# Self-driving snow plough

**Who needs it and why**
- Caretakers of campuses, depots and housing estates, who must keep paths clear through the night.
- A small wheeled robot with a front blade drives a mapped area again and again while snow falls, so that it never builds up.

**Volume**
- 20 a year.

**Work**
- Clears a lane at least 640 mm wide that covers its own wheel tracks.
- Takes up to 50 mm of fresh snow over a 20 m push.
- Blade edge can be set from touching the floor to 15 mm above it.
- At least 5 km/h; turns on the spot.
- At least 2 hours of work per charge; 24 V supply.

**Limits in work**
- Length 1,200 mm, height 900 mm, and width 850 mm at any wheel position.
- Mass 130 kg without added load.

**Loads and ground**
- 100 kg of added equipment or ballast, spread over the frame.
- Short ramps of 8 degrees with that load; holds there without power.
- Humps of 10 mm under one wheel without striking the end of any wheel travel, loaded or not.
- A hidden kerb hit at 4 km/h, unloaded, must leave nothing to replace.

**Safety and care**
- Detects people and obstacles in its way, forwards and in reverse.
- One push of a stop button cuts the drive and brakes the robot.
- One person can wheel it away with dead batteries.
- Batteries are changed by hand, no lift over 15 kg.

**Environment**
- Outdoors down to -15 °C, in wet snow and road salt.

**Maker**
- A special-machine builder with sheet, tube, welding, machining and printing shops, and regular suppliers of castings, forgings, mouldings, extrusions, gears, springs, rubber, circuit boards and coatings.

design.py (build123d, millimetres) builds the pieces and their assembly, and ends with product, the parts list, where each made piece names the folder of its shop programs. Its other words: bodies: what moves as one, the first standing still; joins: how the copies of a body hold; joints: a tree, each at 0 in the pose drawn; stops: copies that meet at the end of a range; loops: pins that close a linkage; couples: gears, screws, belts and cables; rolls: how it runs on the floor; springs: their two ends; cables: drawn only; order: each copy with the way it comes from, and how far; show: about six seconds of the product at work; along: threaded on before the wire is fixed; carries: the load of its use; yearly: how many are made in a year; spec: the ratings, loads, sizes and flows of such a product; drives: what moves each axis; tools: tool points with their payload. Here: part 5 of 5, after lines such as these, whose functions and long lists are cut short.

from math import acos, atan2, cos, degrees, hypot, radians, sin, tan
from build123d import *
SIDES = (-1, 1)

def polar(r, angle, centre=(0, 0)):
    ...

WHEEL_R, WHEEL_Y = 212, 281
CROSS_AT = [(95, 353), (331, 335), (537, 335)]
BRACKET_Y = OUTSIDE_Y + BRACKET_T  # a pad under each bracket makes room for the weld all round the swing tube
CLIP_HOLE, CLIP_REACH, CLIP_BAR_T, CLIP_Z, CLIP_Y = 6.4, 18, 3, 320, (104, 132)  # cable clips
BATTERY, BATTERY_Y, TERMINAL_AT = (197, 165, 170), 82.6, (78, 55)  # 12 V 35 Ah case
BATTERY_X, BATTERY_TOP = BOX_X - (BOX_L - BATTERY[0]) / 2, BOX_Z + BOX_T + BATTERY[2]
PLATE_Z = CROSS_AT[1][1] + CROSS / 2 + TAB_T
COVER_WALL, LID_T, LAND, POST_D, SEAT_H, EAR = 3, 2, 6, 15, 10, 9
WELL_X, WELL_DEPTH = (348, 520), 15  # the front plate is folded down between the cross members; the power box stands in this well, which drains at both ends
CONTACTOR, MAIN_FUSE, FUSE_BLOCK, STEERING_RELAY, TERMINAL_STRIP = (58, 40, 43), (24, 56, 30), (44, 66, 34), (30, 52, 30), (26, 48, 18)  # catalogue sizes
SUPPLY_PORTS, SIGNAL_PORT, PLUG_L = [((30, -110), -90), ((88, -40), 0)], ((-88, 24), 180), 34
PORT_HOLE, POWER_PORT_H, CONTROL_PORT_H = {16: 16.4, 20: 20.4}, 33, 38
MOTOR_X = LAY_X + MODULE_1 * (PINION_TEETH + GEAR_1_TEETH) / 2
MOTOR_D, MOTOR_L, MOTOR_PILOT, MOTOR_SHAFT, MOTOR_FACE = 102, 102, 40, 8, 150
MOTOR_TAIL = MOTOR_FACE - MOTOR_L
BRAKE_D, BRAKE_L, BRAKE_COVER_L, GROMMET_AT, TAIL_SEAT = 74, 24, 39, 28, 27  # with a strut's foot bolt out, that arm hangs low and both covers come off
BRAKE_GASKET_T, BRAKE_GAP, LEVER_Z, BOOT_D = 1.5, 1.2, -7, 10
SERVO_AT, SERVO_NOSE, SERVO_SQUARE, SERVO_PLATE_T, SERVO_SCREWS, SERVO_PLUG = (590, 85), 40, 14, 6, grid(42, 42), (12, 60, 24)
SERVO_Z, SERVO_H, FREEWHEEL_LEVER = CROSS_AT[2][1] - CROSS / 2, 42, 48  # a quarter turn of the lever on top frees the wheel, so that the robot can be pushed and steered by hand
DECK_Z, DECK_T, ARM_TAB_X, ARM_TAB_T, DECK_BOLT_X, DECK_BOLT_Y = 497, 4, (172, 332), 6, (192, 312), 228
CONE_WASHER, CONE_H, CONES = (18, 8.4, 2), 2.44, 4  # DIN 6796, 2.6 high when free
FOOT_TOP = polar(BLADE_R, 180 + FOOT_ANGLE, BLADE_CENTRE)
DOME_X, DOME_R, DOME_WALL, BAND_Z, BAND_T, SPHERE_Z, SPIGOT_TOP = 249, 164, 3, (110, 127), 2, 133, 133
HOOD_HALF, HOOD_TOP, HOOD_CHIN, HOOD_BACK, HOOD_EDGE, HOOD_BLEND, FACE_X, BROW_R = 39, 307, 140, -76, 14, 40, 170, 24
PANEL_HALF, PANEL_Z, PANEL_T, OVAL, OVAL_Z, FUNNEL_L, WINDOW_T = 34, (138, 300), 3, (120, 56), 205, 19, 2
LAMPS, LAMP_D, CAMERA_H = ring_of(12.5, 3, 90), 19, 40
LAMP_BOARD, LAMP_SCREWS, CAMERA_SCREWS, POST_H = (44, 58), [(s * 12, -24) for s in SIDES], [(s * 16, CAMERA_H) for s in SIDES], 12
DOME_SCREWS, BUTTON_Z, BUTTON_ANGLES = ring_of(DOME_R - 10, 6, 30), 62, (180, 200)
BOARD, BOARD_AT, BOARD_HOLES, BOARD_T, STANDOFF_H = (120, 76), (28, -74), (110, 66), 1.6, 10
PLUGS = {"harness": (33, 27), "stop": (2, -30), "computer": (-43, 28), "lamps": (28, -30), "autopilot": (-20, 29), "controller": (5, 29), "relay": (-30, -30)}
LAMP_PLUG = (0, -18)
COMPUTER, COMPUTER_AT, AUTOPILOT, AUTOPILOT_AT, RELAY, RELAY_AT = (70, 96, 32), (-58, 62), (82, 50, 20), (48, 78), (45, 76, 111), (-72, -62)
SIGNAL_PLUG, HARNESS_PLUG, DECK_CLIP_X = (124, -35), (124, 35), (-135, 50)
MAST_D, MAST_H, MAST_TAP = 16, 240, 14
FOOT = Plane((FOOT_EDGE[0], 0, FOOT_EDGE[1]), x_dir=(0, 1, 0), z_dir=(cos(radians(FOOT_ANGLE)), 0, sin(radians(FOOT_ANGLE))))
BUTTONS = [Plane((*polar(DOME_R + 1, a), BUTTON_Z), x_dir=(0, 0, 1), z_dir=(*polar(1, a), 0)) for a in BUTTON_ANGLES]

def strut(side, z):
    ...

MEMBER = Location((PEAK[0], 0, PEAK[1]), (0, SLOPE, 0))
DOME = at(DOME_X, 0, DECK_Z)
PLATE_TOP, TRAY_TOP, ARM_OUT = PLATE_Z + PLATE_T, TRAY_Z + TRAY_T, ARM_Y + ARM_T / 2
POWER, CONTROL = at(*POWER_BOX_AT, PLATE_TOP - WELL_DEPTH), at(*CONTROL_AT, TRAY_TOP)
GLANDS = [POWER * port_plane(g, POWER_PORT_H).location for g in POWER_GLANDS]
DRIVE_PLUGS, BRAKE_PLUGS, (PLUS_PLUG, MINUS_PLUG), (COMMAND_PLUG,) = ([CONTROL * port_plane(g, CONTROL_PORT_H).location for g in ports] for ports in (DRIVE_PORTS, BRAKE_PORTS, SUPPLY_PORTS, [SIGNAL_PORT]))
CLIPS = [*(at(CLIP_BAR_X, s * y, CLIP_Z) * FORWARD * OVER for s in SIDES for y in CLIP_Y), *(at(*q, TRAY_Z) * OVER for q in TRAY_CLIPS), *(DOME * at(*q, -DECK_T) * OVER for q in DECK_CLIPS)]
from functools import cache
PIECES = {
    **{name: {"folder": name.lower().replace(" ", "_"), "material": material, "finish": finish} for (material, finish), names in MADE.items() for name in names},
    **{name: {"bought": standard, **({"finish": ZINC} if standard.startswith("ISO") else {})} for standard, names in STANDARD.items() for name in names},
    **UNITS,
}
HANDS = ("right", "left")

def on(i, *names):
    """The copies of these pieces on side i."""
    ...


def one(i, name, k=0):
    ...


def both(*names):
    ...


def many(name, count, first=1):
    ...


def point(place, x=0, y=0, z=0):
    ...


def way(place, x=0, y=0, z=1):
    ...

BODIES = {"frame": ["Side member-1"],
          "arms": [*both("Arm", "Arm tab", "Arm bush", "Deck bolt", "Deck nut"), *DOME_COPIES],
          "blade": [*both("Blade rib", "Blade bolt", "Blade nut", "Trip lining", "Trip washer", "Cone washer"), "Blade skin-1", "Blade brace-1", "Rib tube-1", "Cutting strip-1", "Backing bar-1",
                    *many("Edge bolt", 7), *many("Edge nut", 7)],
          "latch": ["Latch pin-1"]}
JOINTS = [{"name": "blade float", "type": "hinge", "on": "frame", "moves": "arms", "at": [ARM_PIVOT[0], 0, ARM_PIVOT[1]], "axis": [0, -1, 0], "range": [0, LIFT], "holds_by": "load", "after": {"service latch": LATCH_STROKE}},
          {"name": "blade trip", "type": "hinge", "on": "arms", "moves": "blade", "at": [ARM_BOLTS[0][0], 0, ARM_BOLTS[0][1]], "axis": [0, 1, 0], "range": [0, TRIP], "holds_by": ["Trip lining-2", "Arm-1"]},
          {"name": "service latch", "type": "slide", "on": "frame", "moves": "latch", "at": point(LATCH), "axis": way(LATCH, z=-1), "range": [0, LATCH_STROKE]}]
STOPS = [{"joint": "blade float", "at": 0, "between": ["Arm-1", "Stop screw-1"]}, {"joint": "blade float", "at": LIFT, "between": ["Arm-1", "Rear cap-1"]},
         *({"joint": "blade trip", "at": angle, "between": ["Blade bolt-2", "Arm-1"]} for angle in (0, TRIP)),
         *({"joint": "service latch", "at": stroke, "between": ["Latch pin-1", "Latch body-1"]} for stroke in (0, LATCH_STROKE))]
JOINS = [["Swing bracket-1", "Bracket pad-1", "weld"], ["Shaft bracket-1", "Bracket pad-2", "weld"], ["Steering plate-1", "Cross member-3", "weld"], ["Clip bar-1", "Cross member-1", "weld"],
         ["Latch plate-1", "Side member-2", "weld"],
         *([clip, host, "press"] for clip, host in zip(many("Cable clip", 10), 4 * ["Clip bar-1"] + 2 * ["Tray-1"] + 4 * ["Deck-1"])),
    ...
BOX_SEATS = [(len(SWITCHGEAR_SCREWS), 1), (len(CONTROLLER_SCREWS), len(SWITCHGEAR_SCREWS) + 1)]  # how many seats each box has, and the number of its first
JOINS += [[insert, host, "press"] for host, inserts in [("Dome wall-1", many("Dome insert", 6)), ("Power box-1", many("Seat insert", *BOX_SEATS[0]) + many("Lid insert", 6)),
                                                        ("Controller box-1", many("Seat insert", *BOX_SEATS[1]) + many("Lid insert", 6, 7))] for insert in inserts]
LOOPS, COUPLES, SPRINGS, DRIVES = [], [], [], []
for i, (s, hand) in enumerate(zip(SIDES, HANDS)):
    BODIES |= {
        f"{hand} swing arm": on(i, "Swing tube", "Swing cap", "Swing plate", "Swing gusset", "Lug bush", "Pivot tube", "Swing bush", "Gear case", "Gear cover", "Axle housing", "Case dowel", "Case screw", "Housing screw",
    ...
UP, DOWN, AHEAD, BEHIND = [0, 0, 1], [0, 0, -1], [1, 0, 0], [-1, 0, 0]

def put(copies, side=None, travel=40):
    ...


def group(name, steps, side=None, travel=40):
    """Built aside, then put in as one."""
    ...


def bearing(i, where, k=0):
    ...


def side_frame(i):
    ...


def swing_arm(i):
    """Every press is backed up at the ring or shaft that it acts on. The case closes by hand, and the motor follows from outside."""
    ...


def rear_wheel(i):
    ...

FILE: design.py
def caster_steps(i):
    right, left = [0, -1, 0], [0, 1, 0]
    rim = [put(on(i, "Caster hub")), put(bearing(i, "Caster", 0), left), put(on(i, "Hub spacer"), right, 60), put(bearing(i, "Caster", 1), right), put(one(i, "Rim half", 0), left, 60),
           put(on(i, "Caster tyre"), right, 90), put(one(i, "Rim half", 1), right, 60), put(on(i, "Rim bolt"), left, 60), put(on(i, "Rim washer"), right, 60), put(on(i, "Rim nut"), right, 60),
           put(one(i, "Fork spacer", 0), left), put(one(i, "Fork spacer", 1), right)]
    return [put(on(i, "Fork")), put(on(i, "Steering arm"), AHEAD), put(on(i, "Fork cup"), UP), put(on(i, "Pillar"), UP), put(on(i, "Bump washer"), UP, 100),
            *group(f"{HANDS[i]} caster wheel", rim, DOWN, 180), put(one(i, "Axle washer", 0), left), put(on(i, "Caster axle"), left, 130), put(one(i, "Axle washer", 1), right),
            put(on(i, "Axle nut"), right)]


def front_leg(i):
    hand = HANDS[i]
    return [put(on(i, "Pillar bush"), DOWN), put(on(i, "Wiper"), DOWN), *group(f"{hand} caster", caster_steps(i), DOWN, 100),
            *group(f"{hand} plunger", [put(on(i, "Plunger")), put(on(i, "Guide band"), UP, 20)], UP, 110), put(on(i, "Plunger screw"), UP, 100), put(on(i, "Front spring"), UP, 90),
            *group(f"{hand} head cap", [put(on(i, "Head cap")), put(on(i, "Eye"), UP), put(on(i, "Cap ring"), DOWN, 10)], UP), put(on(i, "Cap pin"), [0, SIDES[i], 0]),
            put(on(i, "Servo case", "Servo output"), UP, 110), put(on(i, "Servo screw"), DOWN, 25), put(on(i, "Crank"), DOWN), put(on(i, "Crank washer"), DOWN), put(on(i, "Crank nut"), DOWN),
            {"put": on(i, "Track rod", "Ball stud"), "path": [[0, 0, 17.5], [60, 0, 0]]}, put(on(i, "Stud nut"), DOWN, 15)]


def through_wall(rings, copies, nuts, places):
    return [step for ring, copy, nut, place in zip(rings, copies, nuts, places) for step in (put(ring, way(place), 12), put(copy, way(place), 12), put(nut, way(place, z=-1), 12))]


def box_steps(k, name, carrier, clips, feet, fittings, units):
    """The carrier goes on, then the box with its units, then the lid. The first box has the first copies of each fastener."""
    inserts = many("Seat insert", *BOX_SEATS[k]) + many("Lid insert", 6, 6 * k + 1)
    return [*group(f"{name.lower()} carrier", [put(carrier), put(many("Ear nut", 4, 4 * k + 1) + clips, DOWN)], UP, 100), put(many(feet, 4), UP),
            *group(f"{name.lower()} box", [put(f"{name} box-1"), put(inserts, UP), *fittings, put(units, UP, 60), put(many("Seat screw", *BOX_SEATS[k]), UP, 60)], UP, 60),
            put(many("Ear screw", 4, 4 * k + 1), UP, 60), put(f"{name} gasket-1", UP), put(f"{name} lid-1", UP), put(many("Lid screw", 6, 6 * k + 1), UP)]


FACE_STEPS = [put("Lamp plate-1"), put(many("Lens", 3), AHEAD), put("Lamp board-1", BEHIND), put(many("Lamp screw", 2), BEHIND), put("Camera-1", BEHIND), put(many("Camera screw", 2), BEHIND),
              put("Camera gasket-1", AHEAD), put("Lamp funnel-1", AHEAD), put("Face panel-1", AHEAD), put("Window-1", AHEAD)]
SHELL_STEPS = [put("Dome wall-1"), put(many("Dome insert", 6), DOWN), *(step for name, nut, button in zip(("Stop button-1", "Reset button-1"), many("Button nut", 2), BUTTONS)
                                                                         for step in (put(name, way(button.location), 60), put(nut, way(button.location, z=-1), 50))),
               put("Waist band-1", UP), put("Dome cap-1", UP), *group("face", FACE_STEPS, AHEAD, 60)]
DECK_STEPS = [put("Deck-1"), put(["Deck plug-1", "Harness plug-1", *many("Cable clip", 4, 7)], DOWN), put(["Plug nut-1", "Harness nut-1"], UP), put(many("Standoff", 4), UP), put("Interface board-1", UP),
              put(many("Board screw", 4), UP), put(["Computer-1", "Safety relay-1"], UP), put(many("Computer screw", 4), UP, 20),
              put("Damping pad-1", UP), put("Autopilot-1", UP), put("Antenna mast-1", UP), put("Mast screw-1", DOWN), put("Antenna-1", UP), put("Dome gasket-1", UP, 280), *group("shell", SHELL_STEPS, UP, 280), put(many("Dome screw", 6), DOWN)]
BLADE_STEPS = [put("Blade skin-1"), put("Blade brace-1", way(FOOT.location, z=-1)), *group("ribs", [put("Blade rib-1"), put("Rib tube-1", [0, 1, 0]), put("Blade rib-2", [0, 1, 0])], way(FOOT.location, z=-1), 150), put(many("Edge bolt", 7), way(FOOT.location)), put("Cutting strip-1", way(FOOT.location, z=-1)),
               put("Backing bar-1", way(FOOT.location, z=-1)), put(many("Edge nut", 7), way(FOOT.location, z=-1), 25)]
OUT = [[0, s, 0] for s in SIDES]


def trip_steps(i):
    """From the rib outward, at both bolts at once; the inner linings are slipped in from behind."""
    linings, cones = on(i, "Trip lining"), on(i, "Cone washer")
    return [put(linings[:2], BEHIND, 140), put(linings[2:], OUT[i]), put(on(i, "Trip washer"), OUT[i]), *(put(cones[2 * k:2 * k + 2], OUT[i]) for k in range(CONES)),
            put(on(i, "Blade bolt"), OUT[i], 60), put(on(i, "Blade nut"), OUT[1 - i])]


PLOUGH_STEPS = [*DECK_STEPS, *(step for i in (0, 1) for step in group(f"{HANDS[i]} arm", [put(on(i, "Arm")), put(on(i, "Arm tab"), OUT[i]), put(on(i, "Arm bush"), OUT[1 - i])], OUT[i])),
                put(both("Deck bolt"), UP), put(both("Deck nut"), DOWN, 20), *group("blade", BLADE_STEPS, AHEAD, 150), *trip_steps(0), *trip_steps(1)]
# All weldments are finished and coated before anything is fitted to them, and the rear tyres are levered over their rims; the steps below only give the ways in
ORDER = [
    *group("right side frame", side_frame(0)), put([*many("Cross member", 3), "Cross tube-1"], OUT[1]), *group("left side frame", side_frame(1), OUT[1]), put(both("Mount tab"), UP, 80),
    put("Steering plate-1", DOWN), put("Clip bar-1", BEHIND), put("Latch plate-1", OUT[0]),
    *group("battery box", [put("Battery box-1"), put("Clinch nut-1", OUT[0]), put("Clinch nut-2", OUT[1]), put("Box end-1", BEHIND), put("Box end-2", AHEAD)], DOWN, 260), put(many("Cable clip", 4), BEHIND),
    *(step for i in (0, 1) for step in (put(on(i, "Strut rod", "Strut sleeve", "Bump ring", "Rear spring"), way(strut(SIDES[i], 0), z=-1), 90), put(on(i, "Strut top bolt"), OUT[i], 60),
                                        put(on(i, "Strut top nut"), OUT[1 - i], 20), *group(f"{HANDS[i]} swing arm", swing_arm(i), DOWN, 250), put(on(i, "Strut foot bolt"), OUT[i], 50))),
    put("Swing shaft-1", OUT[1], 2 * BRACKET_Y + 20), put("Swing washer-1", OUT[0]), put("Swing bolt-1", OUT[0]),
    *(step for i in (0, 1) for step in (put(on(i, "Tube plug"), OUT[i], 14), *rear_wheel(i), *front_leg(i),
                                        *group(f"{HANDS[i]} stop", [put(on(i, "Stop screw")), put(on(i, "Stop nut"), way(MEMBER, z=-1))], way(MEMBER), 30))),
    put("Bumper-1", way(MEMBER, 1, 0, 0), 45), *(step for i in (0, 1) for step in (put(one(i, "Bumper screw", 0), way(MEMBER), 20), put(one(i, "Bumper screw", 1), OUT[i], 20))),
    put(["Latch body-1", "Latch pin-1"], OUT[0]), put(many("Latch screw", 2), OUT[0]),
    *box_steps(0, "Power", "Front plate-1", [], "Plate screw",
               [*through_wall(many("Gland ring", 5), many("Gland", 5), many("Gland nut", 5), GLANDS), {"put": ["Main switch-1"], "path": [[-38, 0, 0], [0, 0, 60]]}, put("Panel nut-1", AHEAD),
                put("Charging socket-1", AHEAD, 45), put("Panel nut-2", BEHIND, 28)], ["Contactor-1", "Main fuse-1", "Fuse holder-1", "Steering relay-1", "Terminal strip-1"]),
    put("Battery liner-1", OUT[1], 20), put("Battery liner-2", OUT[0], 20), put(many("Battery liner", 2, 3), BEHIND, 20),
    put("Battery-1", UP, 300), put("Battery-2", UP, 300), *group("strap", [put("Battery strap-1"), put("Strap pad-1", DOWN)], UP, 120), put("Strap screw-1", OUT[1]), put("Strap screw-2", OUT[0]),
    put(many("Rubber mount", 4), UP),
    *box_steps(1, "Controller", "Tray-1", many("Cable clip", 2, 5), "Tray screw",
               through_wall(many("Socket ring", 4) + many("Gland ring", 3, 6), [*both("Drive plug"), "Plus plug-1", "Minus plug-1", *both("Brake plug"), "Command plug-1"], many("Power nut", 4) + many("Signal nut", 3),
                            [*DRIVE_PLUGS, PLUS_PLUG, MINUS_PLUG, *BRAKE_PLUGS, COMMAND_PLUG]), "Motor controller-1"),
    *group("plough", PLOUGH_STEPS, UP, 450), *(put(on(i, name), OUT[i], 28) for i in (0, 1) for name in ("Pivot sleeve", "Pivot washer", "Pivot bolt")),
]

# Supply rails
#   24 V, 60 A: the two batteries in series, through main fuse, main switch and contactor to the motor controller, and back by the minus cable (6 mm2)
#   24 V, 15 A: from behind the main switch through the steering fuse and the steering relay to the two servos, and back by the minus lead (2.5 mm2)
#   precharge, 24 V, 0.5 A at most: from the safety relay through F3, R12 (47 ohm) and D7 of the interface board, J1.8, the harness and the precharge fuse to the contactor's output.
#     Only the controller's capacitors (4700 uF, leaking 10 mA) hang there, so they come within 1.5 V of the batteries in 1 s; the diode keeps the motors from feeding the coil
#   24 V, 5 A: from behind the main switch through the auxiliary fuse and up the dome harness to J1 of the interface board, and back by the harness and the minus lead
#   charging, 29 V, 4 A: from the charging socket through its own fuse to the batteries, and back by the minus lead
#   5 V, 3 A: from the interface board's converter, for computer, autopilot, GNSS receiver, camera and lamps
# Stop circuit
#   Both contacts of the stop button (J2) go to the safety relay (J7). Its three contacts feed the precharge with the coils of contactor and steering relay, the plus of both brakes and the controller's
#   enable input; a fourth tells the autopilot. So the brakes close whatever the motors feed back. Only the reset button, through the open contactor's mirror contact, closes the relay again.
# Loads and inputs
#   motors, 24 V, 12 A rated, 31 A peak: controller outputs M1 and M2, by the drive plugs and the two motor cables (2 x 4 mm2)
#   brakes, 24 V, 0.3 A: plus from the safety relay by J6 and the signal cable, minus switched by the controller; encoders, 5 V: the controller's inputs; by the brake plugs and cables (6 x 0.5 mm2)
#   steering servos, 24 V, 3 A rated, 6 A peak: the steering cable (2 x 1.5 mm2 and two signals), looped from the left servo to the right; commands from the autopilot by J5, J1 and the harness
#   coils of contactor and steering relay, 24 V, 0.2 A together: J1.3 of the interface board, in series with the safety relay and the autopilot's run relay, which waits until the controller reports its bus charged
#   lamps, 5 V, 0.3 A: switched at J4, by the lamp lead; camera: the computer's USB; GNSS receiver and compass, 240 above the steel deck: the autopilot, by the mast lead
#   drive commands: autopilot, J5 and J6 of the interface board, and the signal cable to the controller; its ground is fused at 0.1 A, so no motor current returns by it
#   route, RTK corrections, start and remote stop: the computer's modem, whose antennas stand inside the plastic dome
# Leads with several cores are drawn as one cable, without their lugs and terminal boots
def gland_way(k, inward=True):
    """Two points on the axis of a gland, in the order in which the cable passes them."""
    direction = way(GLANDS[k - 1], z=-1 if inward else 1)
    return [["frame", point(GLANDS[k - 1], z=z), direction] for z in ((27, -9) if inward else (-9, 27))]


def from_plug(place, outside=True):
    """Where a lead leaves one of the controller box's plugs, or its socket inside."""
    return [["frame", point(place, z=PLUG_L if outside else -10), way(place, z=1 if outside else -1)]]


def clip_way(body, k, direction):
    return [[body, point(CLIPS[k - 1], z=CLIP_REACH), direction]]


def under_deck(plug_at, first_clip):
    """From behind the plough's pivot, so that the lead only slackens as the plough swings up."""
    return clip_way("arms", first_clip, AHEAD) + clip_way("arms", first_clip + 1, AHEAD) + run("arms", (plug_at[0] - PLUG_L, plug_at[1], -DECK_T - CLIP_REACH, AHEAD), place=DOME)


def run(body, *stations, place=Location()):
    """Stations are (x, y, z, direction)."""
    return [[body, point(place, *q[:3]), way(place, *q[3])] for q in stations]


def in_box(*stations):
    return run("frame", *stations, place=POWER)


def plug(name, direction):
    return BOARD_AT[0] + PLUGS[name][0], BOARD_AT[1] + PLUGS[name][1], STANDOFF_H + BOARD_T + 8, direction


def cable(d, colour, *runs):
    return {"d": d, "finish": f"{colour} rubber", "through": [q for r in runs for q in r]}


LEFT, RIGHT = [0, 1, 0], [0, -1, 0]
POST_X, POST_Z, INNER_POST, OUTER_POST = BATTERY_X + TERMINAL_AT[0], BATTERY_TOP + 7, BATTERY_Y - TERMINAL_AT[1], BATTERY_Y + TERMINAL_AT[1]
GLAND_Z, BLOCK_Z = PLATE_TOP - WELL_DEPTH + POWER_PORT_H, TRAY_TOP + CONTROL_PORT_H + 2
STUD_H, STRIP_H = POWER_PORT_H, SEAT_H + TERMINAL_STRIP[2] + 1  # above the power box's underside
PLUG_X, PLUG_Y, PLUG_Z = SERVO_PLUG[0], SERVO_AT[1] - SERVO_PLUG[1], SERVO_Z + SERVO_PLUG[2]
CABLES = [
    cable(8, "red", run("frame", (POST_X, 8 - INNER_POST, POST_Z, LEFT), (POST_X, INNER_POST - 8, POST_Z, LEFT))),
    # Plus: battery, main fuse, main switch, contactor, controller
    cable(8, "red", run("frame", (POST_X, OUTER_POST, POST_Z + 5, UP), (300, 160, 362, [0.6, 0.55, 0.6]), (356, 185, GLAND_Z, AHEAD)), gland_way(1), in_box((-33, 105, STUD_H, RIGHT))),
    cable(6, "red", in_box((-21, 67, STUD_H, AHEAD), (8, 73, STUD_H, AHEAD))),
    cable(6, "red", in_box((20, 47, STUD_H, RIGHT), (28, -5, 47, [0.2, -1, 0]), (34, -66, 48, [0, -1, -0.1]), (14, -96, STUD_H + 3, [-1, -0.3, -0.4]))),
    cable(8, "black", in_box((14, -116, STUD_H, AHEAD)), gland_way(5, False),
          run("frame", (536, -156, GLAND_Z, RIGHT), (511, -181, GLAND_Z, BEHIND), (370, -181, GLAND_Z + 6, [-1, 0, 0.2]), (236, -174, BLOCK_Z - 4, [-1, 0, 0.2]), (*point(PLUS_PLUG, z=PLUG_L), LEFT))),
    cable(8, "red", from_plug(PLUS_PLUG, False), run("frame", (208, -60, BLOCK_Z, LEFT))),
    # Minus: to the controller, and to the terminal strip
    cable(8, "black", run("frame", (POST_X, 8 - OUTER_POST, POST_Z, LEFT), (296, -85, 350, [0.1, 0.4, 1]), (326, -56, 392, [0.4, 0.3, 1]), (300, -40, BLOCK_Z - 2, BEHIND))),
    cable(8, "black", from_plug(MINUS_PLUG, False), run("frame", (214, -40, BLOCK_Z, BEHIND))),
    cable(5, "black", run("frame", (POST_X, -OUTER_POST, POST_Z + 5, UP), (305, -122, 362, [0.7, 0.5, 0.5]), (340, -70, 368, LEFT), (342, 130, 384, [0, 1, 0.2]), (392, 180, 390, AHEAD)), gland_way(2),
          in_box((2, 116, STRIP_H, [0.1, -1, -0.3]))),
    # From the main switch to the auxiliary and steering fuses, and from the main fuse through the charging fuse to the socket, whose minus goes to the strip
    cable(4, "red", in_box((10, 47, STUD_H, [-0.5, -1, 0]), (-12, 11, STUD_H, RIGHT))),
    cable(3, "red", in_box((-33, 49, STUD_H, RIGHT), (-38, 11, STUD_H, RIGHT))),
    cable(3, "red", in_box((-38, -55, STUD_H, RIGHT), (-20, -73, STUD_H, AHEAD), (35, -73, STUD_H, AHEAD))),
    cable(3, "black", in_box((35, -66, STUD_H, BEHIND), (18, -56, 44, [-0.4, 0.8, 0.4]), (6, 20, 50, LEFT), (2, 76, 46, [0, 1, -0.2]), (3, 101, STRIP_H, [0, 1, -0.8]))),
    # The contactor's output goes to the precharge fuse, and the steering fuse to its relay; relay, auxiliary and precharge fuses, and the contactor's coil and mirror contact go to the strip
    cable(3, "red", in_box((13, -118, STUD_H - 5, [0.6, 0, -1]), (26, -102, 18, LEFT), (8, -80, 17, [-1, 0.7, 0]), (-8, -55, 17, LEFT))),
    cable(4, "red", in_box((-14, -55, 24, RIGHT), (2, -71, 24, AHEAD), (18, -55, 24, LEFT), (18, -46, 24, LEFT))),
    cable(5, "black", in_box((12, 2, 24, LEFT), (4, 45, 21, [-0.1, 1, 0]), (8, 95, 21, [0.2, 1, 0]))),
    cable(3, "red", in_box((-26, 11, 38, LEFT), (-15, 55, 46, [0.2, 1, 0]), (-2, 101, STRIP_H, [0.3, 1, -0.8]))),
    cable(5, "black", in_box((16, -107, STUD_H + 12, AHEAD), (44, -78, 52, LEFT), (38, -10, 52, [-0.3, 1, 0]), (17, 45, 51, LEFT), (18, 101, STRIP_H, [0, 1, -0.8]))),
    # Steering cable and dome harness
    cable(6, "black", in_box((38, 112, STRIP_H + 2, [1, 0, 0.2])), gland_way(4, False),
          run("frame", (535, 70, GLAND_Z, RIGHT), (536, 22, 372, [0, -1, -0.2]), (558, -2, 363, [1, 0, -0.5]), (SERVO_AT[0] - PLUG_X, PLUG_Y, PLUG_Z, LEFT))),
    cable(6, "black", run("frame", (SERVO_AT[0] + PLUG_X, PLUG_Y, PLUG_Z, RIGHT), (SERVO_AT[0] + PLUG_X, -PLUG_Y, PLUG_Z, RIGHT))),
    cable(6, "black", in_box((28, 114, STRIP_H + 1, [0.3, 1, 0.2])), gland_way(3, False), run("frame", (422, 186, 394, [-1, 0, 0.3]), (362, 166, 399, [-1, -0.6, -0.1])),
          clip_way("frame", 6, BEHIND), clip_way("frame", 5, BEHIND), run("frame", (28, 60, 425, UP)), under_deck(HARNESS_PLUG, 9)),
    cable(6, "black", run("arms", (*HARNESS_PLUG, 6, UP), (100, 5, 50, [-0.6, -0.8, 0]), plug("harness", DOWN), place=DOME)),
    cable(6, "black", from_plug(COMMAND_PLUG, False), run("frame", (202, 24, BLOCK_Z, AHEAD))),
    cable(6, "black", from_plug(COMMAND_PLUG), run("frame", (26, -8, 450, [0, -1, 0.3])), under_deck(SIGNAL_PLUG, 7)),
    cable(6, "black", run("arms", (*SIGNAL_PLUG, 6, UP), (80, -40, 68, BEHIND), plug("controller", DOWN), place=DOME)),
    cable(6, "black", run("arms", (RELAY_AT[0], RELAY_AT[1] - 28, RELAY[2] + 6, UP), (-40, -95, 146, AHEAD), (-5, -100, 100, DOWN), plug("relay", DOWN), place=DOME)),
    cable(4, "black", run("arms", plug("computer", UP), (0, -22, 42, [0.4, 1, 0]), (14, 10, 24, [0, 1, -0.3]), (-17, 26, 16, BEHIND), place=DOME)),
    cable(4, "black", run("arms", plug("autopilot", UP), (34, 0, 46, [0.3, 1, 0]), (40, 53, 16, LEFT), place=DOME)),
    cable(3, "black", run("arms", (-17, 78, 16, AHEAD), (7, 78, 16, AHEAD), place=DOME)),
    cable(3, "black", run("arms", (24, 70, 6 + AUTOPILOT[2], UP), (0, 14, 130, UP), (0, 20, MAST_H, UP), place=DOME)),
    cable(3, "black", run("arms", (*polar(DOME_R - 35, BUTTON_ANGLES[1]), BUTTON_Z, [*polar(-1, BUTTON_ANGLES[1]), 0]), (-104, -24, BUTTON_Z, LEFT), (45 - DOME_R, -6, BUTTON_Z, BEHIND), place=DOME)),
    # The shell's three leads lie in bights, long enough to lift it over the mast and set it down beside the deck
    cable(5, "black", run("arms", (45 - DOME_R, 3, BUTTON_Z, AHEAD), (-60, 50, 105, [0.4, 1, 0.2]), (20, 115, 110, AHEAD), (115, 20, 110, RIGHT), (70, -90, 90, [-1, -0.5, -0.5]), plug("stop", DOWN), place=DOME)),
    cable(3, "black", run("arms", plug("lamps", UP), (20, -120, 165, [-1, 0, 0.1]), (-110, -50, 170, [0, 1, 0.1]), (-50, -25, 190, AHEAD), (40, -25, 187, AHEAD),
                          (FACE_X - PANEL_T - FUNNEL_L - POST_H - BOARD_T - 5, 0, OVAL_Z + LAMP_PLUG[1], AHEAD), place=DOME)),
    cable(3, "black", run("arms", (-17, 46, 16, AHEAD), (4, 40, 50, UP), (60, 60, 140, [0.4, 0.6, 0.6]), (20, 118, 165, BEHIND), (-110, 55, 175, [0, -1, 0.1]), (-50, 32, 205, AHEAD), (50, 28, 225, [1, -0.2, 0.2]),
                          (FACE_X - PANEL_T - FUNNEL_L - POST_H - 12, 0, OVAL_Z + CAMERA_H, AHEAD), place=DOME)),
]
for i, s in enumerate(SIDES):
    arm = f"{HANDS[i]} swing arm"
    CABLES += [cable(9, "black", from_plug(DRIVE_PLUGS[i], False), run("frame", (152, s * 50, BLOCK_Z, OUT[1 - i]))),
               cable(6, "black", from_plug(BRAKE_PLUGS[i], False), run("frame", (127, s * 50, BLOCK_Z, OUT[1 - i]))),
               cable(9, "black", from_plug(DRIVE_PLUGS[i]), run("frame", (105, s * 182, 458, BEHIND), (50, s * 160, 405, [0, -0.3 * s, -1])), clip_way("frame", 2 + 2 * i, DOWN),
                     run(arm, (MOTOR_X + 58, s * (MOTOR_FACE - 86), WHEEL_R, BEHIND))),
               cable(6, "black", from_plug(BRAKE_PLUGS[i]), run("frame", (90, s * 164, 442, BEHIND), (48, s * 130, 400, [0, -0.5 * s, -1])), clip_way("frame", 1 + 2 * i, DOWN),
                     run(arm, *((MOTOR_X + x, s * (MOTOR_TAIL - BRAKE_GAP - GROMMET_AT), WHEEL_R, BEHIND) for x in (56, 22))))]

product = {
    "name": "Self-driving snow plough",
    "yearly": 20,
    "pieces": PIECES,
    "bodies": BODIES,
    "joins": JOINS,
    "joints": JOINTS,
    "stops": STOPS,
    "loops": LOOPS,
    "couples": COUPLES,
    "springs": SPRINGS,
    "drives": DRIVES,
    "rolls": {"along": AHEAD, "wheels": [[f"{hand} {joint}", one(i, tyre)] for joint, tyre in (("drive", "Rear tyre"), ("caster", "Caster tyre")) for i, hand in enumerate(HANDS)]},
    "tools": [{"on": "Cross member-2", "at": [CROSS_AT[1][0], 0, PLATE_Z], "payload_kg": 100}],
    "carries": [{"on": ["Side member-1", "Side member-2"], "newtons": 980}],
    "cables": CABLES,
    "order": ORDER,
    "show": [
        {"light": True, "seconds": 0.2},
        {"move": {"roll": 700}, "seconds": 1.3},
        {"move": {"roll": 950, "blade float": 7, "right pillar.slide": 8, "left pillar.slide": 8}, "seconds": 0.8},
        {"move": {"roll": 1200, "blade float": 0, "right pillar.slide": 0, "left pillar.slide": 0, "right swing": 3, "left swing": 3}, "seconds": 0.8},
        {"move": {"right swing": 0, "left swing": 0, "right steer": 66, "left steer": -66}, "seconds": 0.9},
        {"move": {"right steer": 22, "left steer": 32}, "seconds": 1.1},
        {"move": {"roll": 0, "right steer": 0, "left steer": 0}, "seconds": 1.5}],
    "spec": {"grams": 117000, "volts": 24,
             "loads": [{"on": "Blade skin-1", "newtons": 660, "way": BEHIND, "at": [FOOT_TOP[0], 0, FOOT_TOP[1]]}]},  # both drives at their peak
}
